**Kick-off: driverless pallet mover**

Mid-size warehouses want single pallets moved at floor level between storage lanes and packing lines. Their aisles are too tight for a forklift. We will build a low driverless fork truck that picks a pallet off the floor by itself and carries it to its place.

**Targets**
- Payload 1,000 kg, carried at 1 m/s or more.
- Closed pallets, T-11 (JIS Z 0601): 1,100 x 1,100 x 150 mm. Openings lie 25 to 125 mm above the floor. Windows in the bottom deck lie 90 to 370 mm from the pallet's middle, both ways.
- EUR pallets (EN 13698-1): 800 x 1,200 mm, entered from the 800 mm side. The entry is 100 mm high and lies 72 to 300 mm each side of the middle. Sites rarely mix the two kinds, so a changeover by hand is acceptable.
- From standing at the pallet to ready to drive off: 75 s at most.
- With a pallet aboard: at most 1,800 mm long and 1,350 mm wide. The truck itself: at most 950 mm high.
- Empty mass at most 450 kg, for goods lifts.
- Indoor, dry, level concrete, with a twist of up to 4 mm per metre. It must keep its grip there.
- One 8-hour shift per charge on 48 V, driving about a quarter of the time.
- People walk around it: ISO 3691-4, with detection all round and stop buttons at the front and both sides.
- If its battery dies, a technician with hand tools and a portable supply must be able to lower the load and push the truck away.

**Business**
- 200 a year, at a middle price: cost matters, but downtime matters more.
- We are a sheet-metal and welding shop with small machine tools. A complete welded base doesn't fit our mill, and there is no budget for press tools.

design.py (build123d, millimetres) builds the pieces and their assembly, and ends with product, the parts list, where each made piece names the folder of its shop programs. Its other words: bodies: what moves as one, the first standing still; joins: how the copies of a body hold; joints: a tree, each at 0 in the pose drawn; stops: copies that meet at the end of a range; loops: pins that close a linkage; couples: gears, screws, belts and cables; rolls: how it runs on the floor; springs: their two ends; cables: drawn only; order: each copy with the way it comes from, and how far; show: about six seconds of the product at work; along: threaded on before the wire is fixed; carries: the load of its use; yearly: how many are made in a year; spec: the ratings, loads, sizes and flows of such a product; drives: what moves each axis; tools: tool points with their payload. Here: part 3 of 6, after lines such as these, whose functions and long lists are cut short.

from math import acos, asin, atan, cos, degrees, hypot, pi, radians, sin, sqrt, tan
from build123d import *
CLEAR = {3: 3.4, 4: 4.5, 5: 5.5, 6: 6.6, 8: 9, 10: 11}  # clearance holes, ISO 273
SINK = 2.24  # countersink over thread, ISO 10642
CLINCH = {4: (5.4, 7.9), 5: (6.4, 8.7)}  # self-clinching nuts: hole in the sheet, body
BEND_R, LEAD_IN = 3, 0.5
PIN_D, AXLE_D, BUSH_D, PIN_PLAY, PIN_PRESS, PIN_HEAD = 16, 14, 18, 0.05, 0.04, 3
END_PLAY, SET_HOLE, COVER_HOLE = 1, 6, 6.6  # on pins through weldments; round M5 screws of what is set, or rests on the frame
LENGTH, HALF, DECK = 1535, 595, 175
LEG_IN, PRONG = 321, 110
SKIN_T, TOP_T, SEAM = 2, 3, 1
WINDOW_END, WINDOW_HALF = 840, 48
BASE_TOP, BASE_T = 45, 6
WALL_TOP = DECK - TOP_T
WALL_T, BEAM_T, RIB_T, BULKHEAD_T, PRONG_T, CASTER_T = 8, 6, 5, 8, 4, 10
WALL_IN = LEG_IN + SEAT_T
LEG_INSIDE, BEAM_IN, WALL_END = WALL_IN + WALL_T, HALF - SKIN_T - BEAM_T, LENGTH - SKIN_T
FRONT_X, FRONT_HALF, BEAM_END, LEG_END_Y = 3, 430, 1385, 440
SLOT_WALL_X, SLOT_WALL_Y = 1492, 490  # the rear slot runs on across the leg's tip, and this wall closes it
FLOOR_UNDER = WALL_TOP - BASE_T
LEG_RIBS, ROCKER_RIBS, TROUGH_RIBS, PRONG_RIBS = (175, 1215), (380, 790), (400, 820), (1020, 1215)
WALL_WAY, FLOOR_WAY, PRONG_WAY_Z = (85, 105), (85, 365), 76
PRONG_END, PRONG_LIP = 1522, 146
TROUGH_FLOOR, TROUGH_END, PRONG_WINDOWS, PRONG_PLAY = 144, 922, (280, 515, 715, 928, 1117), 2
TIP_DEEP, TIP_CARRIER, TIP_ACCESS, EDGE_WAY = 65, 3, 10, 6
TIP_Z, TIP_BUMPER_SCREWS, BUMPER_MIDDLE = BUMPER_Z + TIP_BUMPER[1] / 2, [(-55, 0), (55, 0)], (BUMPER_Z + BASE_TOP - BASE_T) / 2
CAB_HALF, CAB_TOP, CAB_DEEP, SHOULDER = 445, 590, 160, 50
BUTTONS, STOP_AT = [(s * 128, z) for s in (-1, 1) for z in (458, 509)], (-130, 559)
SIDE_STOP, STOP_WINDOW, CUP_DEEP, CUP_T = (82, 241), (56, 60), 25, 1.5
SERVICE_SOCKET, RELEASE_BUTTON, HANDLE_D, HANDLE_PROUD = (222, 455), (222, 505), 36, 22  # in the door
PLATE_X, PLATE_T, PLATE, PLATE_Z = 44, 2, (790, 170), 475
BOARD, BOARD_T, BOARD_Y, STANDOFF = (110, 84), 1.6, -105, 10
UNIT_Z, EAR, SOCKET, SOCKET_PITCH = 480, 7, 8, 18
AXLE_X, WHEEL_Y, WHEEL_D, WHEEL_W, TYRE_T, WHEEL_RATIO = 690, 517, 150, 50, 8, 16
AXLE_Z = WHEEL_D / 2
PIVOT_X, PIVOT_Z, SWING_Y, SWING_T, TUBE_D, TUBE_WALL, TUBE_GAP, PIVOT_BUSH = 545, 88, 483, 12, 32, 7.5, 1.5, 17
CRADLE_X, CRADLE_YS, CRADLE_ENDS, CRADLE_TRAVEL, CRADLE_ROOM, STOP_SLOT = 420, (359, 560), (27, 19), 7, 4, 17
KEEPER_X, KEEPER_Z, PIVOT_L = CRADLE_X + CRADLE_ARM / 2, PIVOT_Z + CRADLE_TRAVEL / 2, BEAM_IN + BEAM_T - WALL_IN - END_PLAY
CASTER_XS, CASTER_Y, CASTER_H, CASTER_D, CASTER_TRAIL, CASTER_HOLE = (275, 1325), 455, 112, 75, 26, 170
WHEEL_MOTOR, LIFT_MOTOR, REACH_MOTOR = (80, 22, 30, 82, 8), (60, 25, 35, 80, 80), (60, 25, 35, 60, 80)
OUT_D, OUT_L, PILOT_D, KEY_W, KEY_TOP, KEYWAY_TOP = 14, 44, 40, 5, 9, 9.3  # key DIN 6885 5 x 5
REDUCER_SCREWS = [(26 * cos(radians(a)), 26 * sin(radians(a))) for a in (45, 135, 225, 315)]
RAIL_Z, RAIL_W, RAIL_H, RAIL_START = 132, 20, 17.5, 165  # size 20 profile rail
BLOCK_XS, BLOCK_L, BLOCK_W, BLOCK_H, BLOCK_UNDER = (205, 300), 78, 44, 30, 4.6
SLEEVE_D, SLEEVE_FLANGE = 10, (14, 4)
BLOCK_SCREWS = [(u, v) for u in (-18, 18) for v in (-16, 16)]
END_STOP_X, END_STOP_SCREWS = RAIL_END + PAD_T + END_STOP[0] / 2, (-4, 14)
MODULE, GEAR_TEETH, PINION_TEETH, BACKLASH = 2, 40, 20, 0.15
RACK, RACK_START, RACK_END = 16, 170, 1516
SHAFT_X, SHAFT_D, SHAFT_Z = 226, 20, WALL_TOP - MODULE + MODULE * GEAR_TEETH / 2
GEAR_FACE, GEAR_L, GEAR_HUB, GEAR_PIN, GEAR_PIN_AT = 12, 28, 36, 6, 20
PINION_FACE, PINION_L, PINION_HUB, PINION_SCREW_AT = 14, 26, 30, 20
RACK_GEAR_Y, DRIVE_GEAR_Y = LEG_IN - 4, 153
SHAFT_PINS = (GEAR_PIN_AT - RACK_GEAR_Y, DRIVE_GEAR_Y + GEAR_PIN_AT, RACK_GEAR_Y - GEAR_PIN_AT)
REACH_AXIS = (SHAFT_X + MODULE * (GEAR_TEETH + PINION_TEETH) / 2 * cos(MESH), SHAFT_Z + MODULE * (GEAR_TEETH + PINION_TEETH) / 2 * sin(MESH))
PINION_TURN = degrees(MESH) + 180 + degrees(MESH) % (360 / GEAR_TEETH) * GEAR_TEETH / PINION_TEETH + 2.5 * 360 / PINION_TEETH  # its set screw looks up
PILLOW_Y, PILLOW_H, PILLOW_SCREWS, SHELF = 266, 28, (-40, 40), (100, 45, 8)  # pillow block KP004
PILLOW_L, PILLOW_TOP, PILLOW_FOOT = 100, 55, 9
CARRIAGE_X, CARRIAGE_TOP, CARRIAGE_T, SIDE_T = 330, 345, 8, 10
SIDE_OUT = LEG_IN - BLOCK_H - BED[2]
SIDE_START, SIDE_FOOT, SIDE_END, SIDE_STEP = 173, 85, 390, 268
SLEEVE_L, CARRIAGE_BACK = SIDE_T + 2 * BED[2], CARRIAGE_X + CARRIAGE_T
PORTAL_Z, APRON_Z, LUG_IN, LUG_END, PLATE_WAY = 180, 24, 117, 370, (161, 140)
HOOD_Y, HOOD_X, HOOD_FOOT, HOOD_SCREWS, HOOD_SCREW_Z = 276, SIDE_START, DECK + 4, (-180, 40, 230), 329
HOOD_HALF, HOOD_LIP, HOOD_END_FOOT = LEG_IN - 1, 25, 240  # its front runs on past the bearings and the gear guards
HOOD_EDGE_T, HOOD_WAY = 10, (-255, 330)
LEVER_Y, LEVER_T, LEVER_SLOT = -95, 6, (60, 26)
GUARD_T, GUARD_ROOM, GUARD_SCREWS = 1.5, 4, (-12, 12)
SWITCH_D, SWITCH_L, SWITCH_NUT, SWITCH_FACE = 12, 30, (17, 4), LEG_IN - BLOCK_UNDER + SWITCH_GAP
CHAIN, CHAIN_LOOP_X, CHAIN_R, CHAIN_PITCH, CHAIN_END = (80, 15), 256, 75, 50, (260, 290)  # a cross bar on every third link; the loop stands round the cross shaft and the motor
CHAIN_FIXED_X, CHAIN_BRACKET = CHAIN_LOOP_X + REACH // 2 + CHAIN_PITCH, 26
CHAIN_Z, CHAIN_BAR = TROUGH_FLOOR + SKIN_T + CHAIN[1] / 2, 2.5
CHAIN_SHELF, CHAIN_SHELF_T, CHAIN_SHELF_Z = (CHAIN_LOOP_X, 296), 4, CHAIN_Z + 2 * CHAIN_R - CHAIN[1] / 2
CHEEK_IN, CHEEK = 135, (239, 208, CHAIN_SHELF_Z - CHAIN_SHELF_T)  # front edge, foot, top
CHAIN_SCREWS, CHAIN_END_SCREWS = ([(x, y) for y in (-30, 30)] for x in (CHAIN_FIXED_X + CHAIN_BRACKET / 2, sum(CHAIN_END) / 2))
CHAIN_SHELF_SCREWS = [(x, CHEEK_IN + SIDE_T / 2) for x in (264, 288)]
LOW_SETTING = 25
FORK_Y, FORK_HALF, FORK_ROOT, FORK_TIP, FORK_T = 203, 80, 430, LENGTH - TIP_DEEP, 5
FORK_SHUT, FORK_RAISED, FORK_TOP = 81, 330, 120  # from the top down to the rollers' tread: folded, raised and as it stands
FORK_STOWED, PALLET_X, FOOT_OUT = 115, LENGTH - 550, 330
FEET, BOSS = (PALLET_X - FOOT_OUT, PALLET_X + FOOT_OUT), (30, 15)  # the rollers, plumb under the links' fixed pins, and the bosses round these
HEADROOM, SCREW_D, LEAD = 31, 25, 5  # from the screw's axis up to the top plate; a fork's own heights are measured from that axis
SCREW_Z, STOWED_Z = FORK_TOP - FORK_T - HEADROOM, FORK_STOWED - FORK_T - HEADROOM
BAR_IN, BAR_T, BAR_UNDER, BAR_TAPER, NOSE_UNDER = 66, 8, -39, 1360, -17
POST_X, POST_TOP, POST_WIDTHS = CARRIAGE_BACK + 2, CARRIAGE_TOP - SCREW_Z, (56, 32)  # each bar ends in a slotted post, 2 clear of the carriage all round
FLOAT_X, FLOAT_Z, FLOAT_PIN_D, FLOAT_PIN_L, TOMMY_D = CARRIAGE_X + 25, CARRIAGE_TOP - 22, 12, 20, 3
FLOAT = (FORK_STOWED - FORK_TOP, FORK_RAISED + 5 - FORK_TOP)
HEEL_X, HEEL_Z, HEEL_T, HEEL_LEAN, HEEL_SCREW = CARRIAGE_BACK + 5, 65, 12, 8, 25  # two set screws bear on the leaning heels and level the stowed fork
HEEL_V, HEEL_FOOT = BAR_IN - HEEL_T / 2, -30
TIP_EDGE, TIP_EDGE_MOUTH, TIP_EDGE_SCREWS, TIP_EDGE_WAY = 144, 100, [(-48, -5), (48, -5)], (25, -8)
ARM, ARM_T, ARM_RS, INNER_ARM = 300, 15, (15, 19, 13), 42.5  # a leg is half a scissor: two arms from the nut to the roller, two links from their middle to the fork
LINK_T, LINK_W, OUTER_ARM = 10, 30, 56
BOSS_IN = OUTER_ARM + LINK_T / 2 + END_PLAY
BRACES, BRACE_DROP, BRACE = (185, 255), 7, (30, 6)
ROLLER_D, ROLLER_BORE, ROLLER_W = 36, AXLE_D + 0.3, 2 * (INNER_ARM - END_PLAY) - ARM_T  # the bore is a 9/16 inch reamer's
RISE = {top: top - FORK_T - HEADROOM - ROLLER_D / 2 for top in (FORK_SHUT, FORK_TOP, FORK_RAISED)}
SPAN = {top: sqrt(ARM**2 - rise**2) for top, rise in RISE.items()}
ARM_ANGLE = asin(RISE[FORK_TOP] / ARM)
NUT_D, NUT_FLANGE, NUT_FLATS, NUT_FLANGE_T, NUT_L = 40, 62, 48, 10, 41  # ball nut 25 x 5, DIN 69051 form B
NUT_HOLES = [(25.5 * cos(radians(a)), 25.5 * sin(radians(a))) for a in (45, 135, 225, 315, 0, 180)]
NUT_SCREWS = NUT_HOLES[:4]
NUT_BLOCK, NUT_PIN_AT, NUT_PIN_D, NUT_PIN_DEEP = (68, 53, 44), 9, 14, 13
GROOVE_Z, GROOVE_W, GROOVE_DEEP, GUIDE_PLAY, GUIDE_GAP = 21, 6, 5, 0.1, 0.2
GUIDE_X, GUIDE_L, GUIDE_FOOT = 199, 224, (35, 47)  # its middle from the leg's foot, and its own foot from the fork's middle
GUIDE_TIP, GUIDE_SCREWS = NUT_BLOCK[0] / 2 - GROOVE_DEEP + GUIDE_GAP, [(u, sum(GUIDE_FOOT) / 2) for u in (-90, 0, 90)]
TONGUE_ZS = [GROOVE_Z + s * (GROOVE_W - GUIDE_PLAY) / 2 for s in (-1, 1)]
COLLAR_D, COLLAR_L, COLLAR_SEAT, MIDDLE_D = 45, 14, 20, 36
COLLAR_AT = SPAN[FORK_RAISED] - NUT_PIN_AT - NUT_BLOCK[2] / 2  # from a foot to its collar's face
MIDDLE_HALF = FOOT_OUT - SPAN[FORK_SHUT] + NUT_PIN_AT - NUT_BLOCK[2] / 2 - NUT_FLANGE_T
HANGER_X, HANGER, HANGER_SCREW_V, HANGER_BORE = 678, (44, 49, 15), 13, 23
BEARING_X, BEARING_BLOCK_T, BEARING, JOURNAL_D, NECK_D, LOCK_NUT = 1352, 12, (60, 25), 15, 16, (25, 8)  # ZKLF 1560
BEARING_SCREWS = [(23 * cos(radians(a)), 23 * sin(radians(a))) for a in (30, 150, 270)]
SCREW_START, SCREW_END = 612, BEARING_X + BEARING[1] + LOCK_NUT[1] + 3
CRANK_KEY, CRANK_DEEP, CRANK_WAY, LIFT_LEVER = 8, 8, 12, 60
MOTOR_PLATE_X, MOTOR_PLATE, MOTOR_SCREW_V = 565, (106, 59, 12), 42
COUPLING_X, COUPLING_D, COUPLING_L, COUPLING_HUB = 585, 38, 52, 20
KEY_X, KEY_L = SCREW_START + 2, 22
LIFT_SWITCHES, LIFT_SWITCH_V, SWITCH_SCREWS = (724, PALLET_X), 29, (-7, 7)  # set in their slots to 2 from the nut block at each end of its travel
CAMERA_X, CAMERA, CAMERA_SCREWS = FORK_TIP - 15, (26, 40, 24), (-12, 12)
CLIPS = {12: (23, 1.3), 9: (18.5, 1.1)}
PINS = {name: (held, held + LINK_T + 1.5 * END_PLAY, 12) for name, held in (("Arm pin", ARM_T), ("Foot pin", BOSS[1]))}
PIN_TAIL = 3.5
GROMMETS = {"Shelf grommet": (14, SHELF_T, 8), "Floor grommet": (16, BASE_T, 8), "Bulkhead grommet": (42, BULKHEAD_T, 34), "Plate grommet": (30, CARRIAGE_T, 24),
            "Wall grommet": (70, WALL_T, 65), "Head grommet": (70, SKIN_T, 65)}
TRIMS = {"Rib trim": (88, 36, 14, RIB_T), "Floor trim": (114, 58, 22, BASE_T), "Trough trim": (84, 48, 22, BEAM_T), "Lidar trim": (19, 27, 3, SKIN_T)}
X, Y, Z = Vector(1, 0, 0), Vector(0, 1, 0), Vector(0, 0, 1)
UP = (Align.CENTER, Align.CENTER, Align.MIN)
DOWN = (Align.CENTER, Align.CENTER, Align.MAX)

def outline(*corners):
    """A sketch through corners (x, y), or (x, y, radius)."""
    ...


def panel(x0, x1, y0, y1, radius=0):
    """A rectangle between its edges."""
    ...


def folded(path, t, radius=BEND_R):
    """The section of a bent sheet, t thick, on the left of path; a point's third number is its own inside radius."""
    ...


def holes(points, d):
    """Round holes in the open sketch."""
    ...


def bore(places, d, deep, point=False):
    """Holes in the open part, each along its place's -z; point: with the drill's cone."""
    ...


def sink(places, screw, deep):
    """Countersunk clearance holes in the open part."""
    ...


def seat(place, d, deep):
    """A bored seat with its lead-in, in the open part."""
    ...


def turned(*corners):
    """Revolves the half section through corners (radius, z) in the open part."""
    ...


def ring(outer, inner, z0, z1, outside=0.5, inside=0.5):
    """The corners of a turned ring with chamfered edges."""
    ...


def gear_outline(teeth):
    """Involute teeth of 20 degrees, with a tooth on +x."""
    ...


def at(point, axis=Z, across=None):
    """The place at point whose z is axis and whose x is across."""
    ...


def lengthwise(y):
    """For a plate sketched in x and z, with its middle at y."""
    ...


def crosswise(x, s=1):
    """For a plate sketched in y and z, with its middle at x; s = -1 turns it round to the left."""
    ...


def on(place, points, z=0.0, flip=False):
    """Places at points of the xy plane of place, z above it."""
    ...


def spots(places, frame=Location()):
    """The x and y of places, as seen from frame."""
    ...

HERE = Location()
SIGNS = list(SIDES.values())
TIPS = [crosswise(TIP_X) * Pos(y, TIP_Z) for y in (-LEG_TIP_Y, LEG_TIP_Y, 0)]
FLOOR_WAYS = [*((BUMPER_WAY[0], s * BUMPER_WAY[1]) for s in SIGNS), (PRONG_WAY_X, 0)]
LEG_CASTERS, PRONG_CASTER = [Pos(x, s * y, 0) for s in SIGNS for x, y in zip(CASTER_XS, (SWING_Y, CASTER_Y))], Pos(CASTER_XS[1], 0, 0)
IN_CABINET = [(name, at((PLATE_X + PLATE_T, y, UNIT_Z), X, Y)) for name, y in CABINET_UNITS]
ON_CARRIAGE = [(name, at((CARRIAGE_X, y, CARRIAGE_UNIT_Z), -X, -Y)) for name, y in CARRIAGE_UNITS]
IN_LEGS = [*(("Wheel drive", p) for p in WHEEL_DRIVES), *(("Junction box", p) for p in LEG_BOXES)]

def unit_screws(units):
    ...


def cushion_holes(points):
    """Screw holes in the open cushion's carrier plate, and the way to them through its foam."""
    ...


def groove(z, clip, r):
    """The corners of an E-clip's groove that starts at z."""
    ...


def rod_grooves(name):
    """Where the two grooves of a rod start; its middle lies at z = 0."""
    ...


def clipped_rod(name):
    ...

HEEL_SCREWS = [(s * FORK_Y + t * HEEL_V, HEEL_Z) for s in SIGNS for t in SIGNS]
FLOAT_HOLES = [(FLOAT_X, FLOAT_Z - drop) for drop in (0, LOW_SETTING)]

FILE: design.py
CHEEK_TAPS = [at((x, CHEEK[2], 0), Y) for x, _ in CHAIN_SHELF_SCREWS]


def make_carriage_plate():
    half = [(LUG_IN, PORTAL_Z, 5), (LUG_IN, APRON_Z), (SIDE_OUT - SIDE_T, APRON_Z), (SIDE_OUT - SIDE_T, CARRIAGE_TOP)]
    with BuildPart() as part:
        with BuildSketch():
            add(outline(*half, *[(-y, z, *r) for y, z, *r in half[::-1]]))
            holes(spots(unit_screws(ON_CARRIAGE), crosswise(0)), 4)
            holes([(y, HOOD_SCREW_Z) for y in HOOD_SCREWS], CLEAR[5])
            holes([(s * PLATE_WAY[0], PLATE_WAY[1]) for s in SIGNS], GROMMETS["Plate grommet"][0])
            holes([(y, z - drop) for y, z in HEEL_SCREWS for drop in (0, LOW_SETTING)], 8)
        extrude(amount=CARRIAGE_T / 2, both=True)
    return part.part


def side_plate(block_hole):
    shelf, low = SHAFT_Z - PILLOW_H - SHELF[2], RAIL_Z + 28
    with BuildPart() as part:
        with BuildSketch():
            add(outline((SIDE_START, SIDE_FOOT), (SIDE_STEP, SIDE_FOOT, 20), (CARRIAGE_X - 8, APRON_Z, 5), (FLOAT_X + 10, APRON_Z, 5), (SIDE_END, 120), (CARRIAGE_X + 35, 280),
                        (CARRIAGE_X + 34, CARRIAGE_TOP, 3), (CARRIAGE_X, CARRIAGE_TOP), (CARRIAGE_X, low, 5), (SIDE_STEP, low, 5), (SIDE_STEP - 10, shelf), (SIDE_START, shelf)))
            holes([(x + u, RAIL_Z + v) for x in BLOCK_XS for u, v in BLOCK_SCREWS], block_hole)
            holes(FLOAT_HOLES, CLEAR[6])
        extrude(amount=SIDE_T / 2, both=True)
    return part.part

def make_carriage_side():
    return side_plate(CLEAR[5])


def make_floating_side():
    return side_plate(SLEEVE_D)


SLEEVE = [((SLEEVE_D - PIN_PLAY) / 2 - 0.3, 0), ((SLEEVE_D - PIN_PLAY) / 2, 0.3), ((SLEEVE_D - PIN_PLAY) / 2, SLEEVE_L), (SLEEVE_FLANGE[0] / 2, SLEEVE_L), (SLEEVE_FLANGE[0] / 2, SLEEVE_L + SLEEVE_FLANGE[1])]


def make_block_sleeve():
    with BuildPart() as part:
        turned((CLEAR[5] / 2, 0), *SLEEVE, (CLEAR[5] / 2, SLEEVE[-1][1]))
    return part.part


def make_fork_lug():
    """A rib behind the plate: the fork hangs between it and the carriage's side."""
    with BuildPart() as part:
        with BuildSketch():
            add(outline((CARRIAGE_BACK, APRON_Z), (LUG_END - 10, APRON_Z, 5), (LUG_END, CARRIAGE_TOP, 5), (CARRIAGE_BACK, CARRIAGE_TOP)))
            holes(FLOAT_HOLES, CLEAR[6])
        extrude(amount=SIDE_T / 2, both=True)
    return part.part


def make_carriage_cheek():
    front, foot, top = CHEEK
    with BuildPart() as part:
        with BuildSketch():
            add(outline((front, foot, 8), (CARRIAGE_X, foot), (CARRIAGE_X, top), (front, top, 3)))
            holes([(REACH_AXIS[0] + u, REACH_AXIS[1] + v) for u, v in REDUCER_SCREWS], CLEAR[5])
        extrude(amount=SIDE_T / 2, both=True)
        seat(Pos(*REACH_AXIS, SIDE_T / 2), PILOT_D, SIDE_T)
        bore(CHEEK_TAPS, 5, 10)
        bore(CHEEK_TAPS, 4.2, 13, point=True)
    return part.part


def make_chain_shelf():
    with BuildPart() as part:
        with BuildSketch():
            add(panel(*CHAIN_SHELF, -CHAIN[0] / 2, CHEEK_IN + SIDE_T + 4, 3))
            holes(CHAIN_SHELF_SCREWS, CLEAR[5])
            holes(CHAIN_END_SCREWS, 4)
        extrude(amount=CHAIN_SHELF_T)
    return part.part


SHELF_EDGE_HOLES = [at((s * SHELF[0] / 2, v, SHELF[2] / 2), X * s) for s in SIGNS for v in GUARD_SCREWS]
GUARD_X, GUARD_SCREW_Z = SHAFT_X + SHELF[0] / 2 + GUARD_T, SHAFT_Z - PILLOW_H - SHELF[2] / 2
GUARD_HALF, GUARD_FOOT, GUARD_LIP = MODULE * (GEAR_TEETH / 2 + 1) + GUARD_ROOM + GUARD_T, WALL_TOP + 2, SIDE_OUT + 1 + GUARD_T


def make_bearing_shelf():
    with BuildPart() as part:
        with BuildSketch():
            add(panel(-SHELF[0] / 2, SHELF[0] / 2, SIDE_OUT - SHELF[1] - PILLOW_Y, SIDE_OUT - PILLOW_Y, 3))
            holes([(u, 0) for u in PILLOW_SCREWS], 8)
        extrude(amount=SHELF[2])
        bore(SHELF_EDGE_HOLES, 4, 9)
        bore(SHELF_EDGE_HOLES, 3.3, 12, point=True)
    return part.part


def make_right_guard():
    """A folded box over the gear that runs on the rack. Its outer wall ends above the deck, and may float out over it."""
    front, top, wall, foot, lip, corner = SHAFT_X - GUARD_HALF, SHAFT_Z + GUARD_HALF, LEG_IN - 0.5, GUARD_FOOT, GUARD_LIP, 2 * GUARD_T + 1
    with BuildPart() as part:
        with BuildSketch(Plane.XY.offset(foot)):
            add(folded([(GUARD_X, SIDE_OUT - SHELF[1]), (GUARD_X, wall), (front, wall), (front, lip)], GUARD_T, GUARD_T))
        extrude(amount=top - corner - foot)
        with BuildSketch(Plane.YZ.offset(front + corner)):
            add(folded([(wall, foot), (wall, top), (lip, top)], GUARD_T, GUARD_T))
        extrude(amount=GUARD_X - front - 2 * corner)
        with BuildSketch(Plane.YZ.offset(front)):
            add(panel(LEG_IN - RACK / 2, HALF, WALL_TOP, HOOD_FOOT))
        extrude(amount=GUARD_X - front, mode=Mode.SUBTRACT)
        bore([at((GUARD_X, PILLOW_Y + v, GUARD_SCREW_Z), X) for v in GUARD_SCREWS], CLEAR[4], GUARD_T)
    return part.part


def make_left_guard():
    with BuildPart() as part:
        add(mirror(make_right_guard(), Plane.XZ, mode=Mode.PRIVATE))
    return part.part


def make_guard_cheek():
    """It closes the guard's inner side, and drops over the gear's hub."""
    with BuildPart() as part:
        with BuildSketch():
            add(panel(SHAFT_X - GUARD_HALF, GUARD_X - GUARD_T, GUARD_FOOT, SHAFT_Z + GUARD_HALF, 2))
            with Locations((SHAFT_X, SHAFT_Z - GUARD_HALF / 2)):
                SlotCenterToCenter(GUARD_HALF, GEAR_HUB + GUARD_ROOM, rotation=90, mode=Mode.SUBTRACT)
        extrude(amount=GUARD_T / 2, both=True)
    return part.part


def chain_gate():
    """Where the drag chain runs out through the hood's front, in y and z."""
    return panel(-WINDOW_HALF, WINDOW_HALF, WALL_TOP, CHAIN_SHELF_Z + CHAIN[1] + 10, 3)


def make_carriage_hood():
    with BuildPart() as part:
        with BuildSketch(Plane.XZ):
            add(folded([(CARRIAGE_X, HOOD_SCREW_Z - 9), (CARRIAGE_X, CARRIAGE_TOP), (HOOD_X, CARRIAGE_TOP), (HOOD_X, HOOD_FOOT)], SKIN_T))
        extrude(amount=HOOD_HALF, both=True)
        with BuildSketch(Plane.XY.offset(HOOD_FOOT)):
            add(panel(HOOD_X + HOOD_LIP, CARRIAGE_BACK, -HALF, -HOOD_Y, 5))
            add(panel(HOOD_X + HOOD_LIP, CARRIAGE_BACK, HOOD_Y, HALF, 5))
        extrude(amount=CARRIAGE_TOP, mode=Mode.SUBTRACT)
        with BuildSketch(Plane.YZ.offset(HOOD_X)):
            add(chain_gate())
            with Locations(HOOD_WAY):
                Circle(EDGE_WAY / 2)
        extrude(amount=SKIN_T, mode=Mode.SUBTRACT)
        with BuildSketch(Plane.XY.offset(CARRIAGE_TOP)):
            with Locations((REACH_AXIS[0] - (REACH_MOTOR[0] + LEVER_T) / 2, LEVER_Y)):
                SlotOverall(*LEVER_SLOT, rotation=90)
        extrude(amount=-SKIN_T, mode=Mode.SUBTRACT)
        bore([at((CARRIAGE_X, y, HOOD_SCREW_Z), X) for y in HOOD_SCREWS], CLINCH[5][0], SKIN_T)
    return part.part


def make_hood_cheek():
    """It closes the hood's end above the pillow block, and drops over the gear guard's back."""
    with BuildPart() as part:
        with BuildSketch():
            add(panel(HOOD_X + SKIN_T, CARRIAGE_X - SKIN_T, HOOD_END_FOOT, CARRIAGE_TOP - SKIN_T, BEND_R + 1))
            add(panel(GUARD_X - GUARD_T - GUARD_ROOM, GUARD_X + GUARD_ROOM, SHAFT_Z, SHAFT_Z + GUARD_HALF, 2), mode=Mode.SUBTRACT)
        extrude(amount=SKIN_T / 2, both=True)
    return part.part


def make_hood_edge():
    with BuildPart() as part:
        with BuildSketch(Plane.YZ.offset(HOOD_X)):
            add(panel(-HOOD_HALF, HOOD_HALF, HOOD_FOOT, CARRIAGE_TOP, 3))
            add(chain_gate(), mode=Mode.SUBTRACT)
        extrude(amount=-HOOD_EDGE_T)
    return part.part


def make_side_edge():
    with BuildPart() as part:
        with BuildSketch():
            add(panel(-SIDE_T / 2, SIDE_T / 2, SIDE_FOOT, GUARD_FOOT))
        extrude(amount=HOOD_EDGE_T)
        fillet(part.edges().filter_by(Axis.Y).group_by(Axis.Z)[-1], 3)
    return part.part


def make_cross_shaft():
    with BuildPart() as part:
        Cylinder((SHAFT_D - PIN_PLAY) / 2, 2 * RACK_GEAR_Y)
        bore([at((SHAFT_D / 2, 0, z), X) for z in SHAFT_PINS], GEAR_PIN, SHAFT_D)
    return part.part


def gear_blank(teeth, face, hub, length, bore_d):
    """The corners of a gear's turned blank."""
    tip, r = MODULE * (teeth / 2 + 1), bore_d / 2
    return [(r + 0.5, 0), (tip, 0), (tip, face), (hub / 2, face), (hub / 2, length - 0.5), (hub / 2 - 0.5, length), (r + 0.5, length), (r, length - 0.5), (r, 0.5)]


def make_gear():
    with BuildPart() as part:
        turned(*gear_blank(GEAR_TEETH, GEAR_FACE, GEAR_HUB, GEAR_L, SHAFT_D))
        extrude(gear_outline(GEAR_TEETH), GEAR_L, mode=Mode.INTERSECT)
        bore([at((GEAR_HUB / 2, 0, GEAR_PIN_AT), X)], GEAR_PIN, GEAR_HUB)
    return part.part


def keyway(length):
    """Cuts a keyway toward +x through the open part."""
    with Locations((KEYWAY_TOP / 2, 0, 0)):
        Box(KEYWAY_TOP, KEY_W, length, align=UP, mode=Mode.SUBTRACT)


def make_pinion():
    with BuildPart() as part:
        turned(*gear_blank(PINION_TEETH, PINION_FACE, PINION_HUB, PINION_L, OUT_D))
        extrude(gear_outline(PINION_TEETH), PINION_L, mode=Mode.INTERSECT)
        keyway(PINION_L)
        bore([at((-PINION_HUB / 2, 0, PINION_SCREW_AT), -X)], 5, PINION_HUB / 2)
    return part.part


def make_pillow_block():
    crown = PILLOW_TOP - PILLOW_H
    with BuildPart() as part:
        with BuildSketch():
            Circle(crown)
            add(panel(-PILLOW_L / 2, PILLOW_L / 2, -PILLOW_H, PILLOW_FOOT - PILLOW_H))
            add(panel(-crown, crown, -PILLOW_H, 0))
            holes([(0, 0)], 28.1)
        extrude(amount=10, both=True)
        bore([Pos(0, 0, 3.1)], 34.2, 6.2)
        bore([at((u, PILLOW_FOOT - PILLOW_H, 0), Y) for u in PILLOW_SCREWS], 10, PILLOW_FOOT)
    return part.part


def make_pillow_ring():
    with BuildPart() as part:
        turned((SHAFT_D / 2, -10), (14, -10), (14, -3), (17, -3), (17, 3), (14, 3), (14, 11), (15, 11), (15, 20), (SHAFT_D / 2, 20))
        bore([at((15, 0, 15.5), X)], 5, 15)
    return part.part


def make_reach_switch():
    """Its face lies on z = 0. Threaded all along, it is screwed through wall and seat to its gap, and locked by its nut."""
    with BuildPart() as part:
        Cylinder(SWITCH_D / 2, SWITCH_L, align=UP)
    return part.part


def make_switch_nut():
    flats, high = SWITCH_NUT
    with BuildPart() as part:
        with BuildSketch():
            RegularPolygon(flats / 2, 6, major_radius=False)
            holes([(0, 0)], SWITCH_D)
        extrude(amount=high)
    return part.part


CHAIN_INSERTS = on(HERE, CHAIN_SCREWS, TROUGH_FLOOR + SKIN_T, flip=True)


def make_drag_chain():
    wide, high = CHAIN
    upper, end = CHAIN_Z + 2 * CHAIN_R, CHAIN_FIXED_X + CHAIN_BRACKET
    with BuildPart() as part:
        with BuildSketch(Plane.XZ):
            with Locations((CHAIN_LOOP_X + LENGTH / 2, CHAIN_Z + CHAIN_R)):
                SlotCenterToCenter(LENGTH, 2 * CHAIN_R + high)
                SlotCenterToCenter(LENGTH, 2 * CHAIN_R - high, mode=Mode.SUBTRACT)
            add(outline((0, 0), (end, 0), (end, upper - CHAIN_R), (CHAIN_END[0], upper - CHAIN_R), (CHAIN_END[0], CAB_TOP), (0, CAB_TOP)), mode=Mode.INTERSECT)
        extrude(amount=wide / 2, both=True)
        with BuildSketch(Plane.XZ):
            with Locations((CHAIN_LOOP_X + LENGTH / 2, CHAIN_Z + CHAIN_R)):
                SlotCenterToCenter(LENGTH, 2 * (CHAIN_R - CHAIN_BAR) + high)
                SlotCenterToCenter(LENGTH, 2 * (CHAIN_R + CHAIN_BAR) - high, mode=Mode.SUBTRACT)
            with Locations(*[(x, CHAIN_Z + CHAIN_R) for x in range(CHAIN_LOOP_X + CHAIN_PITCH // 2, end - CHAIN_PITCH, CHAIN_PITCH)]):
                Rectangle(CHAIN_PITCH - 18, 4 * CHAIN_R)
            add(panel(CHAIN_FIXED_X, end, CHAIN_Z, upper))
        extrude(amount=wide / 2 - 5, both=True, mode=Mode.SUBTRACT)
        with Locations(*on(HERE, CHAIN_SCREWS, CHAIN_Z)):
            Cylinder(6, high)
        bore(CHAIN_INSERTS, 4, high)
    return part.part


def make_chain_end():
    wide, high = CHAIN
    with BuildPart() as part:
        with BuildSketch(Plane.XY.offset(CHAIN_SHELF_Z)):
            add(panel(CHAIN_END[0] + 0.2, CHAIN_END[1], -wide / 2, wide / 2))
            holes(CHAIN_END_SCREWS, CLEAR[4])
        extrude(amount=high)
        with BuildSketch(Plane.XY.offset(CHAIN_SHELF_Z + CHAIN_BAR)):
            add(panel(*CHAIN_END, 5 - wide / 2, wide / 2 - 5))
        extrude(amount=high, mode=Mode.SUBTRACT)
    return part.part


# ---------------------------------------------------------------- forks

SCISSORS = list(zip(FEET, (1, -1)))  # each foot, and the way from it to its nut
TOP_SCREWS = [(x, s * v) for x, v in ((MOTOR_PLATE_X + MOTOR_PLATE[2] / 2, MOTOR_SCREW_V), (HANGER_X + HANGER[2] / 2, HANGER_SCREW_V)) for s in SIGNS]
NUT_GUIDES = [at((x + way * GUIDE_X, 0, 0), Z, X * t) for x, way in SCISSORS for t in SIGNS]
GUIDE_HOLES = spots([p for guide in NUT_GUIDES for p in on(guide, GUIDE_SCREWS)])
CAMERA_HOLES = [(CAMERA_X + 4, v) for v in CAMERA_SCREWS]


def make_fork_top():
    with BuildPart() as part:
        with BuildSketch():
            half = [(FORK_ROOT, FORK_HALF, 3), (FORK_TIP - 40, FORK_HALF, 20), (FORK_TIP, BAR_IN + BAR_T, 3)]
            add(outline(*half, *[(x, -y, r) for x, y, r in half[::-1]]))
            holes([(x + u, LIFT_SWITCH_V) for x in LIFT_SWITCHES for u in SWITCH_SCREWS], 4)
        extrude(amount=FORK_T)
        sink(on(HERE, TOP_SCREWS, FORK_T), 6, FORK_T)
        sink(on(HERE, CAMERA_HOLES + GUIDE_HOLES, FORK_T), 4, FORK_T)
    return part.part


def make_fork_bar():
    wide, narrow = POST_WIDTHS
    with BuildPart() as part:
        with BuildSketch():
            add(outline((POST_X, BAR_UNDER, 3), (BAR_TAPER, BAR_UNDER), (FORK_TIP, NOSE_UNDER), (FORK_TIP, HEADROOM),
                        (POST_X + wide, HEADROOM, 20), (POST_X + narrow, POST_TOP, 8), (POST_X, POST_TOP, 8)))
            holes([(x, 0) for x in FEET], BOSS[0] + 0.3)
            with Locations((FLOAT_X, FLOAT_Z - SCREW_Z - sum(FLOAT) / 2)):
                SlotOverall(FLOAT[1] - FLOAT[0] + FLOAT_PIN_D, FLOAT_PIN_D + 0.3, rotation=90, mode=Mode.SUBTRACT)
        extrude(amount=BAR_T / 2, both=True)
    return part.part


def make_fork_heel():
    """A pad inside the post's foot. Its edge leans, so that it leaves the set screw's tip as soon as the fork rises."""
    touch, foot = HEEL_Z + 3.4 - STOWED_Z, HEEL_FOOT
    edge = [(HEEL_X + (touch - z) * tan(radians(HEEL_LEAN)), z) for z in (touch + 4, foot)]
    with BuildPart() as part:
        with BuildSketch():
            add(outline(*edge, (HEEL_X + 24, foot, 3), (HEEL_X + 24, touch + 4, 3)))
        extrude(amount=HEEL_T / 2, both=True)
    return part.part


CAMERA_GAP, CAMERA_SILL = CAMERA[1] + 12, HEADROOM - CAMERA[2] - 1


def crank_way():
    """Cuts the way for the key, in line with the ball screw, in the open sketch."""
    with Locations((0, HEADROOM)):
        SlotCenterToCenter(2 * HEADROOM, CRANK_WAY, rotation=90, mode=Mode.SUBTRACT)


def make_fork_nose():
    with BuildPart() as part:
        with BuildSketch():
            add(panel(-BAR_IN, BAR_IN, NOSE_UNDER, HEADROOM))
            add(panel(-CAMERA_GAP / 2, CAMERA_GAP / 2, CAMERA_SILL, 2 * HEADROOM, 3), mode=Mode.SUBTRACT)
            crank_way()
            holes(TIP_EDGE_SCREWS, 5)
            holes([(s * TIP_EDGE_WAY[0], TIP_EDGE_WAY[1]) for s in SIGNS], EDGE_WAY)
        extrude(amount=FORK_T)
    return part.part


def make_tip_edge():
    """It covers the nose up to the top plate, so that a deck that is too low trips it; the camera looks out through its flared notch."""
    half = [(CAMERA_GAP / 2, 0), (TIP_EDGE_MOUTH / 2, TIP_DEEP)]
    with BuildPart() as part:
        with BuildSketch():
            add(panel(-TIP_EDGE / 2, TIP_EDGE / 2, NOSE_UNDER, HEADROOM + FORK_T - 1, 5))
            crank_way()
        extrude(amount=TIP_DEEP)
        with BuildSketch(Plane.XZ.offset(-CAMERA_SILL)):
            add(outline(*half, *[(-v, z) for v, z in half[::-1]]))
        extrude(amount=-HEADROOM, mode=Mode.SUBTRACT)
        cushion_holes(TIP_EDGE_SCREWS)
    return part.part


def make_foot_boss():
    with BuildPart() as part:
        Cylinder(BOSS[0] / 2, BOSS[1], align=UP)
        chamfer(part.edges().group_by(Axis.Z)[-1], LEAD_IN)
        seat(Pos(0, 0, BOSS[1]), PIN_D, BOSS[1])
    return part.part


def make_scissor_arm():
    """From the nut, at the origin, to the roller."""
    nut, middle, foot = ARM_RS
    with BuildPart() as part:
        with BuildSketch():
            add(outline((0, -nut), (ARM / 2, -middle), (ARM, -foot), (ARM, foot), (ARM / 2, middle), (0, nut)))
            Circle(nut)
            with Locations((ARM, 0)):
                Circle(foot)
            holes([(0, 0)], BUSH_D)
            holes([(ARM / 2, 0)], PIN_D)
            holes([(ARM, 0)], AXLE_D)
        extrude(amount=ARM_T / 2, both=True)
    return part.part


def make_scissor_link():
    with BuildPart() as part:
        with BuildSketch():
            with Locations((ARM / 4, 0)):
                SlotCenterToCenter(ARM / 2, LINK_W)
            holes([(0, 0), (ARM / 2, 0)], BUSH_D)
        extrude(amount=LINK_T / 2, both=True)
    return part.part


def make_inner_brace():
    with BuildPart() as part:
        Box(BRACE[0], 2 * INNER_ARM - ARM_T, BRACE[1])
    return part.part


def pin_shank(name):
    """The corners of a headed pin from its tip to its head, without the groove."""
    held, grip, _ = PINS[name]
    r, tight, end = (PIN_D - PIN_PLAY) / 2, (PIN_D + PIN_PRESS) / 2, grip + PIN_TAIL
    return [(r - 0.7, end), (r, end - 0.7), (r, held), (tight, held - 0.5), (tight, 0), (PIN_D / 2 + 2.5, 0)]


def headed_pin(name):
    """Its head lies under z = 0, and its groove past the grip."""
    _, grip, clip = PINS[name]
    tip, edge, *shank = pin_shank(name)
    with BuildPart() as part:
        turned((0, tip[1]), tip, edge, *groove(grip, clip, edge[0])[::-1], *shank, (shank[-1][0], -PIN_HEAD), (0, -PIN_HEAD))
    return part.part


def make_arm_pin():
    return headed_pin("Arm pin")


def make_foot_pin():
    return headed_pin("Foot pin")


def make_roller_axle():
    return clipped_rod("Roller axle")


def make_fork_roller():
    with BuildPart() as part:
        turned(*ring(ROLLER_D, ROLLER_BORE, 0, ROLLER_W))
    return part.part


TOMMY_HOLE = at((FLOAT_PIN_D / 2, 0, 4), X)


def make_float_pin():
    """A screw draws it against the carriage's side or lug, while a bar in the cross hole holds it."""
    with BuildPart() as part:
        Cylinder(FLOAT_PIN_D / 2, FLOAT_PIN_L, align=UP)
        chamfer(part.edges().filter_by(GeomType.CIRCLE), LEAD_IN)
        bore([Pos(0, 0, FLOAT_PIN_L)], 6, 13)
        bore([Pos(0, 0, FLOAT_PIN_L)], 5, FLOAT_PIN_L)
        bore([TOMMY_HOLE], TOMMY_D, FLOAT_PIN_D)
    return part.part


NUT_PIN_GRIP = INNER_ARM + ARM_T / 2 + END_PLAY - NUT_BLOCK[0] / 2
NUT_PIN = [(0, 0), (NUT_PIN_D / 2 - 0.6, 0), (NUT_PIN_D / 2 + 0.02, 1.5), (NUT_PIN_D / 2 + 0.02, NUT_PIN_DEEP), ((PIN_D - PIN_PLAY) / 2, NUT_PIN_DEEP), ((PIN_D - PIN_PLAY) / 2, NUT_PIN_DEEP + NUT_PIN_GRIP),
           (PIN_D / 2 + 2.5, NUT_PIN_DEEP + NUT_PIN_GRIP), (PIN_D / 2 + 2.5, NUT_PIN_DEEP + NUT_PIN_GRIP + PIN_HEAD), (0, NUT_PIN_DEEP + NUT_PIN_GRIP + PIN_HEAD)]


def make_nut_pin():
    with BuildPart() as part:
        turned(*NUT_PIN)
    return part.part


def make_nut_guide():
    """Along x, beside the screw's axis: a foot against the top plate, and a tongue toward the nut block."""
    (inner, outer), (under, over) = GUIDE_FOOT, TONGUE_ZS
    with BuildPart() as part:
        with BuildSketch(Plane.YZ):
            add(outline((GUIDE_TIP, under), (outer, under), (outer, HEADROOM), (inner, HEADROOM), (inner, over), (GUIDE_TIP, over)))
        extrude(amount=GUIDE_L / 2, both=True)
        bore(on(HERE, GUIDE_SCREWS, HEADROOM), 4, HEADROOM)
    return part.part


NUT_UNDER = 2 - HEADROOM
PIN_LOCKS = [at((s * (NUT_BLOCK[0] - NUT_PIN_DEEP) / 2, NUT_UNDER + NUT_BLOCK[1], NUT_PIN_AT), Y) for s in SIGNS]
PIN_LOCK_DEEP = NUT_UNDER + NUT_BLOCK[1] - NUT_PIN_D / 2


def make_nut_block():
    """The screw runs along z, y is down, and the nut's flange bears on the face toward +z."""
    wide, high, long = NUT_BLOCK
    with BuildPart() as part:
        with BuildSketch():
            add(panel(-wide / 2, wide / 2, NUT_UNDER, NUT_UNDER + high))
            with Locations(*[(s * wide / 2, -GROOVE_Z) for s in SIGNS]):
                Rectangle(2 * GROOVE_DEEP, GROOVE_W, mode=Mode.SUBTRACT)
        extrude(amount=long / 2, both=True)
        seat(Pos(0, 0, long / 2), NUT_D, long)
        bore(on(HERE, NUT_SCREWS, long / 2), 6, 12)
        bore(on(HERE, NUT_SCREWS, long / 2), 5, 15, point=True)
        bore([at((wide / 2, 0, NUT_PIN_AT), X)], NUT_PIN_D, wide)
        bore(PIN_LOCKS, 5, PIN_LOCK_DEEP + 2)
    return part.part


def make_bearing_block():
    """A bulkhead welded across the fork; the thrust bearing is centred on the screw, then screwed to its face."""
    with BuildPart() as part:
        with BuildSketch():
            half = [(BAR_IN, -HEADROOM - 4), (BAR_IN, HEADROOM - 16), (BAR_IN - 24, HEADROOM - 16, 6), (BAR_IN - 24, HEADROOM)]
            add(outline(*half, *[(-y, z, *r) for y, z, *r in half[::-1]]))
            holes([(0, 0)], 28)
            holes(BEARING_SCREWS, 6)
        extrude(amount=-BEARING_BLOCK_T)
    return part.part


def make_motor_plate():
    """The screw runs along z and y is down; the reducer's pilot enters at z = 0."""
    wide, high, long = MOTOR_PLATE
    with BuildPart() as part:
        with BuildSketch():
            add(panel(-wide / 2, wide / 2, -HEADROOM, high - HEADROOM))
            holes(REDUCER_SCREWS, CLEAR[5])
        extrude(amount=long)
        seat(Rot(180, 0, 0), PILOT_D, long)
        feet = [at((s * MOTOR_SCREW_V, -HEADROOM, long / 2), -Y) for s in SIGNS]
        bore(feet, 6, 13)
        bore(feet, 5, 16, point=True)
    return part.part


HANGER_FEET = [at((s * HANGER_SCREW_V, -HEADROOM, HANGER[2] / 2), -Y) for s in SIGNS]


def make_screw_hanger():
    """It carries the bush at the ball screw's root; the screw runs along z and y is down."""
    wide, high, long = HANGER
    with BuildPart() as part:
        with BuildSketch():
            add(panel(-wide / 2, wide / 2, -HEADROOM, high - HEADROOM))
        extrude(amount=long)
        seat(Pos(0, 0, long), HANGER_BORE, long)
        bore(HANGER_FEET, 6, 13)
        bore(HANGER_FEET, 5, 16, point=True)
    return part.part


def make_hanger_bush():
    return tube(HANGER_BORE, COLLAR_SEAT, HANGER[2])


COUPLING_SCREWS = [at((-COUPLING_D / 2, 0, z), -X) for z in (COUPLING_HUB / 2, COUPLING_L - COUPLING_HUB / 2)]
COUPLING_WALL = (COUPLING_D - OUT_D) / 2


def make_coupling():
    r, inner, near, far = COUPLING_D / 2, OUT_D / 2, COUPLING_HUB, COUPLING_L - COUPLING_HUB
    with BuildPart() as part:
        turned((inner, 0), (r, 0, 1), (r, near), (r - 1, near), (r - 1, far), (r, far), (r, COUPLING_L, 1), (inner, COUPLING_L),
               (inner, far), (inner + 3, far), (inner + 3, near), (inner, near))
        keyway(COUPLING_L)
        bore(COUPLING_SCREWS, 5, r)
    return part.part


def make_stop_collar():
    with BuildPart() as part:
        turned(*ring(COLLAR_D, COLLAR_SEAT, 0, COLLAR_L))
        bore([at((COLLAR_D / 2, 0, COLLAR_L / 2), X)], GEAR_PIN, COLLAR_D)
    return part.part


def make_ball_screw():
    """Along z, at the fork's own x; right-handed toward the root, left-handed toward the tip, and necked over each roller."""
    r, j, out, land, neck = SCREW_D / 2, JOURNAL_D / 2, OUT_D / 2 - 0.02, COLLAR_SEAT / 2 - 0.02, NECK_D / 2
    step, thread = COUPLING_X + COUPLING_L + 3, FOOT_OUT - COLLAR_AT
    half = [(MIDDLE_D / 2, MIDDLE_HALF), (r, MIDDLE_HALF), (r, thread), (land, thread), (land, FOOT_OUT - ROLLER_D / 2), (neck, FOOT_OUT - ROLLER_D / 2 + 2)]
    with BuildPart() as part:
        turned((0, SCREW_START), (out - 0.5, SCREW_START), (out, SCREW_START + 0.5), (out, step), (neck, step + 1),
               *[(radius, PALLET_X - z) for radius, z in half[::-1]], *[(radius, PALLET_X + z) for radius, z in half],
               (neck, FEET[1] + ROLLER_D / 2 - 2), (land, FEET[1] + ROLLER_D / 2), (land, BEARING_X), (j, BEARING_X), (j, SCREW_END - 1), (j - 1, SCREW_END), (0, SCREW_END))
        with BuildSketch(Plane.YZ.offset(KEY_TOP - KEY_W)):
            with Locations((0, KEY_X + KEY_L / 2)):
                SlotOverall(KEY_L, KEY_W, rotation=90)
        extrude(amount=KEY_W, mode=Mode.SUBTRACT)
        bore([at((r, 0, PALLET_X + s * (thread + COLLAR_L / 2)), X) for s in SIGNS], GEAR_PIN, SCREW_D)
        hex_socket(SCREW_END, CRANK_KEY, CRANK_DEEP)
    return part.part


def make_key():
    with BuildPart() as part:
        with BuildSketch():
            SlotOverall(KEY_L - 0.1, KEY_W - 0.02)
        extrude(amount=KEY_W)
    return part.part


def make_ball_nut():
    with BuildPart() as part:
        with BuildSketch():
            Circle(NUT_FLANGE / 2)
            Rectangle(NUT_FLANGE, NUT_FLATS, mode=Mode.INTERSECT)
            holes(NUT_HOLES, CLEAR[6])
        extrude(amount=NUT_FLANGE_T)
        Cylinder(NUT_D / 2 - 0.02, NUT_L, align=DOWN)
        bore([Pos(0, 0, NUT_FLANGE_T)], SCREW_D + 0.06, NUT_L + NUT_FLANGE_T)
    return part.part


def make_bearing_inner():
    wide = BEARING[1]
    with BuildPart() as part:
        turned((JOURNAL_D / 2, 0), (12.5, 0), (12.5, 6), (17, 6), (17, wide - 6), (12.5, wide - 6), (12.5, wide), (JOURNAL_D / 2, wide))
    return part.part


def make_bearing_outer():
    d, wide = BEARING
    with BuildPart() as part:
        turned((d / 2, 0), (12.55, 0), (12.55, 5.95), (17.05, 5.95), (17.05, wide - 5.95), (12.55, wide - 5.95), (12.55, wide), (d / 2, wide))
        bore(on(HERE, BEARING_SCREWS, wide), CLEAR[6], wide)
    return part.part

def make_lock_nut():
    d, high = LOCK_NUT
    with BuildPart() as part:
        with BuildSketch():
            RegularPolygon(d / 2, 6)
            holes([(0, 0)], JOURNAL_D)
        extrude(amount=high)
    return part.part


def make_lift_switch():
    with BuildPart() as part:
        with BuildSketch():
            Rectangle(30, 12)
            with Locations(*[(u, 0) for u in SWITCH_SCREWS]):
                SlotCenterToCenter(4, CLEAR[4], mode=Mode.SUBTRACT)
        extrude(amount=8)
    return part.part


def make_fork_camera():
    long, wide, high = CAMERA
    with BuildPart() as part:
        Box(long, wide, high, align=UP)
        fillet(part.edges().filter_by(Axis.X).group_by(Axis.Z)[-1], 4)
        bore([at((long / 2, v, high - 12), X) for v in (-10, 10)], 12, 2)
        bore(on(HERE, [(4, v) for v in CAMERA_SCREWS], flip=True), 4, 9)
    return part.part


# ---------------------------------------------------------------- standard parts

KEYS = {3: 2.5, 4: 3, 5: 4, 6: 5, 8: 6, 10: 8}


def hex_socket(top, key, deep):
    with BuildSketch(Plane.XY.offset(top)) as socket:
        RegularPolygon(key / 2, 6, major_radius=False)
    extrude(socket.sketch, -deep, mode=Mode.SUBTRACT)


def make_screw(standard):
    """A screw by its name, such as "ISO4762 M5x16"."""
    kind, size = standard.split(" M")
    d, long = (int(v) for v in size.split("x"))
    r, tip = d / 2, min(0.12 * d, 0.6)
    shank = [(0, -long), (r - tip, -long), (r, tip - long)]
    with BuildPart() as part:
        if kind == "ISO4762":
            head = {3: 5.5, 4: 7, 5: 8.5, 6: 10, 8: 13, 10: 16}[d] / 2
            turned(*shank, (r, 0), (head, 0), (head, 0.9 * d), (0.9 * head, d), (0, d))
            hex_socket(d, KEYS[d], 0.55 * d)
        elif kind == "ISO7380":
            head = {3: 5.7, 4: 7.6, 5: 9.5, 6: 10.5, 8: 14, 10: 17.5}[d] / 2
            turned(*shank, (r, 0), (head, 0), (head, 0.2 * d, 0.1 * d), (0.4 * head, 0.55 * d), (0, 0.55 * d))
            hex_socket(0.55 * d, 0.6 * d, 0.35 * d)
        elif kind == "ISO10642":
            turned(*shank, (r, r - SINK * r), (SINK * r, 0), (0, 0))
            hex_socket(0, 0.6 * d, 0.4 * d)
        else:
            turned(*shank, (r, 0), (0, 0))
            hex_socket(0, r, 0.4 * long)
    return part.part


def make_clip(size):
    """An E-clip, open toward +x."""
    outer, t = CLIPS[size]
    with BuildPart() as part:
        with BuildSketch():
            Circle(outer / 2)
            holes([(0, 0)], size)
            add(outline((0, -0.4 * size), (outer, -0.5 * size), (outer, 0.5 * size), (0, 0.4 * size)), mode=Mode.SUBTRACT)
        extrude(amount=t)
    return part.part


def tube(outer, inner, long):
    with BuildPart() as part:
        with BuildSketch():
            Circle(outer / 2)
            holes([(0, 0)], inner)
        extrude(amount=long / 2, both=True)
    return part.part


def make_bush(long):
    return tube(BUSH_D, PIN_D, long)


def make_spring_pin(long):
    return tube(GEAR_PIN, GEAR_PIN - 2.4, long)


def make_grommet(name):
    hole, wall, bore_d = GROMMETS[name]
    r, z = hole / 2, wall / 2
    with BuildPart() as part:
        turned((r, z), (r + 2, z), (r + 2, z + 2, 1), (bore_d / 2, z + 2, 0.5), (bore_d / 2, -z - 2, 0.5), (r - 0.5, -z - 2), (r + 0.8, -z - 0.5), (r + 0.8, -z), (r, -z))
    return part.part


def make_trim(name):
    """An edge trim round a window: a flange on one side, a barb on the other."""
    wide, high, radius, wall = TRIMS[name]
    with BuildPart() as part:
        for grown, z, t in ((2, wall / 2, 2), (0, -wall / 2, wall), (0.7, -wall / 2 - 1, 1)):
            with BuildSketch(Plane.XY.offset(z)):
                RectangleRounded(wide + 2 * grown, high + 2 * grown, radius + grown)
                RectangleRounded(wide - 4, high - 4, radius - 2, mode=Mode.SUBTRACT)
            extrude(amount=t)
    return part.part


def make_clinch_nut(d):
    shank, body = (v / 2 for v in CLINCH[d])
    with BuildPart() as part:
        turned((d / 2, -0.9), (shank, -0.9), (shank, 0), (body, 0), (body, 2), (d / 2, 2))
    return part.part


def make_nut(d):
    flats, high = {4: (7, 3.2), 8: (13, 6.8)}[d]
    with BuildPart() as part:
        with BuildSketch():
            RegularPolygon(flats / 2, 6, major_radius=False)
            holes([(0, 0)], d)
        extrude(amount=high)
    return part.part


def make_standoff():
    with BuildPart() as part:
        Cylinder(2.1, STANDOFF, align=UP)
        Hole(1.5)
    return part.part


# ---------------------------------------------------------------- where the copies stand; left before right

def through(y, s, x, z):
    """On an axis across the robot, looking outward on side s, with its y up."""
    return at((x, s * y, z), Y * s, X * -s)


def inward(y, s, x, z):
    return at((x, s * y, z), Y * -s, X * s)


def clip_on(pins, name):
    return [p * Pos(0, 0, PINS[name][1] + 0.02) for p in pins]


def clips_on(rods, name):
    return [p * Pos(0, 0, z + 0.02) for p in rods for z in rod_grooves(name)]


TURNED_OVER = [Rot(180, 0, 0), HERE]
WHEEL_MOTORS = [through(SWING_Y - SWING_T / 2, s, AXLE_X, AXLE_Z) for s in SIGNS]
WHEELS = [through(WHEEL_Y - WHEEL_W / 2, s, AXLE_X, AXLE_Z) for s in SIGNS]
PIVOT_TUBES = [through(CRADLE_YS[0] + SWING_T / 2 + TUBE_GAP, s, PIVOT_X, PIVOT_Z) for s in SIGNS]
CRADLE_TUBES = [through(LEG_INSIDE + TUBE_GAP, s, CRADLE_X, PIVOT_Z) for s in SIGNS]
CRADLE_CHEEKS = [at((CRADLE_X, s * y, PIVOT_Z), Y * s * t, X) for s in SIGNS for y, t in zip(CRADLE_YS, SIGNS)]
PIVOTS, CRADLES = ([Pos(x, s * (LEG_INSIDE + BEAM_IN) / 2, PIVOT_Z) for s in SIGNS] for x in (PIVOT_X, CRADLE_X))
KEEPERS = [inward(WALL_IN, s, KEEPER_X, KEEPER_Z) for s in SIGNS]
RAILS = [at((0, s * LEG_IN, RAIL_Z), Y * -s, X) for s in SIGNS]
END_STOPS = [inward(LEG_IN, s, END_STOP_X, RAIL_Z) for s in SIGNS]
BLOCKS = [p * Pos(x, 0, 0) for p in RAILS for x in BLOCK_XS]
PILLOWS = [inward(PILLOW_Y, s, SHAFT_X, SHAFT_Z) for s in SIGNS]
GEARS = [*(at((SHAFT_X, s * RACK_GEAR_Y, SHAFT_Z), Y * -s, X) for s in SIGNS), at((SHAFT_X, DRIVE_GEAR_Y, SHAFT_Z), Y, X)]
REACH_DRIVE = at((REACH_AXIS[0], CHEEK_IN, REACH_AXIS[1]), Y, X)
REACH_OUTPUT = at(REACH_DRIVE.position, Y, (cos(radians(PINION_TURN)), 0, sin(radians(PINION_TURN))))
PINION = REACH_OUTPUT * Pos(0, 0, DRIVE_GEAR_Y - 1 - CHEEK_IN)
FORK_WALLS = [p for s in SIGNS for p in (through(SIDE_OUT - SIDE_T, s, FLOAT_X, FLOAT_Z), inward(LUG_IN + SIDE_T, s, FLOAT_X, FLOAT_Z))]  # looking away from the fork
FORKS = [Pos(0, s * FORK_Y, SCREW_Z) for s in SIGNS]
LIFT_MOTORS = [f * at((MOTOR_PLATE_X, 0, 0), X, Z * -s) for f, s in zip(FORKS, SIGNS)]
BALL_SCREWS = [f * at((0, 0, 0), X, Z) for f in FORKS]
MOTOR_PLATES, HANGERS = ([f * at((x, 0, 0), X, -Y) for f in FORKS] for x in (MOTOR_PLATE_X, HANGER_X))
BEARINGS = [f * crosswise(BEARING_X) for f in FORKS]
LIFTS = [f * at((x, 0, 0), Z, X * way) for f in FORKS for x, way in SCISSORS]  # each leg's fixed pins, with x toward its nut
NOW = (SPAN[FORK_TOP], RISE[FORK_TOP])
LEGS = [p * at((NOW[0], 0, 0), -Y, (-cos(ARM_ANGLE), 0, -sin(ARM_ANGLE))) for p in LIFTS]
ARMS = [p * Pos(0, 0, -t * INNER_ARM) for p in LEGS for t in SIGNS]
LINKS = [p * at((0, t * OUTER_ARM, 0), Y * t, (cos(ARM_ANGLE), 0, -sin(ARM_ANGLE))) for p in LIFTS for t in SIGNS]
NUT_BLOCKS = [p * at((NOW[0] - NUT_PIN_AT, 0, 0), X, -Y) for p in LIFTS]
COLLARS = [p * at((COLLAR_AT, 0, 0), -X, Z) for p in LIFTS]
ARM_PINS = [p * at((NOW[0] / 2, t * (INNER_ARM - ARM_T / 2), -NOW[1] / 2), Y * t, Z) for p in LIFTS for t in SIGNS]
FOOT_PINS = [p * at((0, t * (BOSS_IN + BOSS[1]), 0), Y * -t, (1, 0, 2)) for p in LIFTS for t in SIGNS]
AXLES = [p * at((0, 0, -NOW[1]), Y, X) for p in LIFTS]
FRONT = lambda x, y, z: at((x, y, z), -X, -Y)
CUPS = [through(CAB_HALF - SKIN_T - CUP_DEEP, s, *SIDE_STOP) for s in SIGNS]
STOPS = [FRONT(-SKIN_T - 1, *STOP_AT), *(p * Pos(0, 0, CUP_T) for p in CUPS)]
ON_DOOR = [at((CAB_DEEP, *p), X) for p in (SERVICE_SOCKET, RELEASE_BUTTON)]
BOARD_PLACE = at((PLATE_X + STANDOFF, BOARD_Y, UNIT_Z), X, Y)
units = lambda name: [p for n, p in (*IN_CABINET, *IN_LEGS, *ON_CARRIAGE) if n == name]

PLACES = {
    "Base plate": [Pos(0, 0, BASE_TOP - BASE_T)],
    "Leg wall": [lengthwise(s * (WALL_IN + WALL_T / 2)) for s in SIGNS],
    "Outer beam": [lengthwise(s * (BEAM_IN + BEAM_T / 2)) for s in SIGNS],
    "Leg rib": [crosswise(x, s) for s in SIGNS for x in LEG_RIBS], "Rocker rib": [crosswise(x, s) for s in SIGNS for x in ROCKER_RIBS],
    "Leg end": [crosswise(WALL_END - BEAM_T / 2, s) for s in SIGNS],
    "Slot wall": [crosswise(SLOT_WALL_X, s) for s in SIGNS], "Tip plate": TIPS[:2],
    "Caster plate": [at((CASTER_XS[1], s * CASTER_Y, CASTER_H), Z, X * s) for s in SIGNS],
    "Prong plate": [PRONG_CASTER * Pos(0, 0, CASTER_H)],
    "Corner gusset": [Pos(0, 0, WALL_TOP - BEAM_T / 2) * turn for turn in TURNED_OVER],
    "Front wall": [crosswise(FRONT_X + BEAM_T / 2)],
    "Bulkhead": [crosswise(CAB_DEEP - BULKHEAD_T / 2)],
    "Cabinet floor": [Pos(0, 0, FLOOR_UNDER)],
    "Prong wall": [lengthwise(s * (PRONG - PRONG_T / 2)) for s in SIGNS],
    "Trough rib": [crosswise(x) for x in TROUGH_RIBS],
    "Prong rib": [crosswise(x) for x in PRONG_RIBS], "Prong end": [crosswise(PRONG_END)],
    "Bumper rim": [Pos(0, 0, BUMPER_MIDDLE) * turn for turn in TURNED_OVER[::-1]],
    "Bumper": [Pos(0, 0, BUMPER_MIDDLE) * turn for turn in TURNED_OVER[::-1]],
    "Tip bumper": TIPS, "Tip bumper screw": [q for p in TIPS for q in on(p, TIP_BUMPER_SCREWS, TIP_CARRIER)],
    "Tip edge": [f * crosswise(FORK_TIP) for f in FORKS], "Tip edge screw": [q for f in FORKS for q in on(f * crosswise(FORK_TIP), TIP_EDGE_SCREWS, TIP_CARRIER)],
    "Floor grommet": on(HERE, FLOOR_WAYS, BASE_TOP - BASE_T / 2),
    "Bulkhead grommet": [at((CAB_DEEP - BULKHEAD_T / 2, 0, PRONG_WAY_Z), X)],
    "Wall grommet": [through(WALL_IN + WALL_T / 2, s, *WALL_WAY) for s in SIGNS],
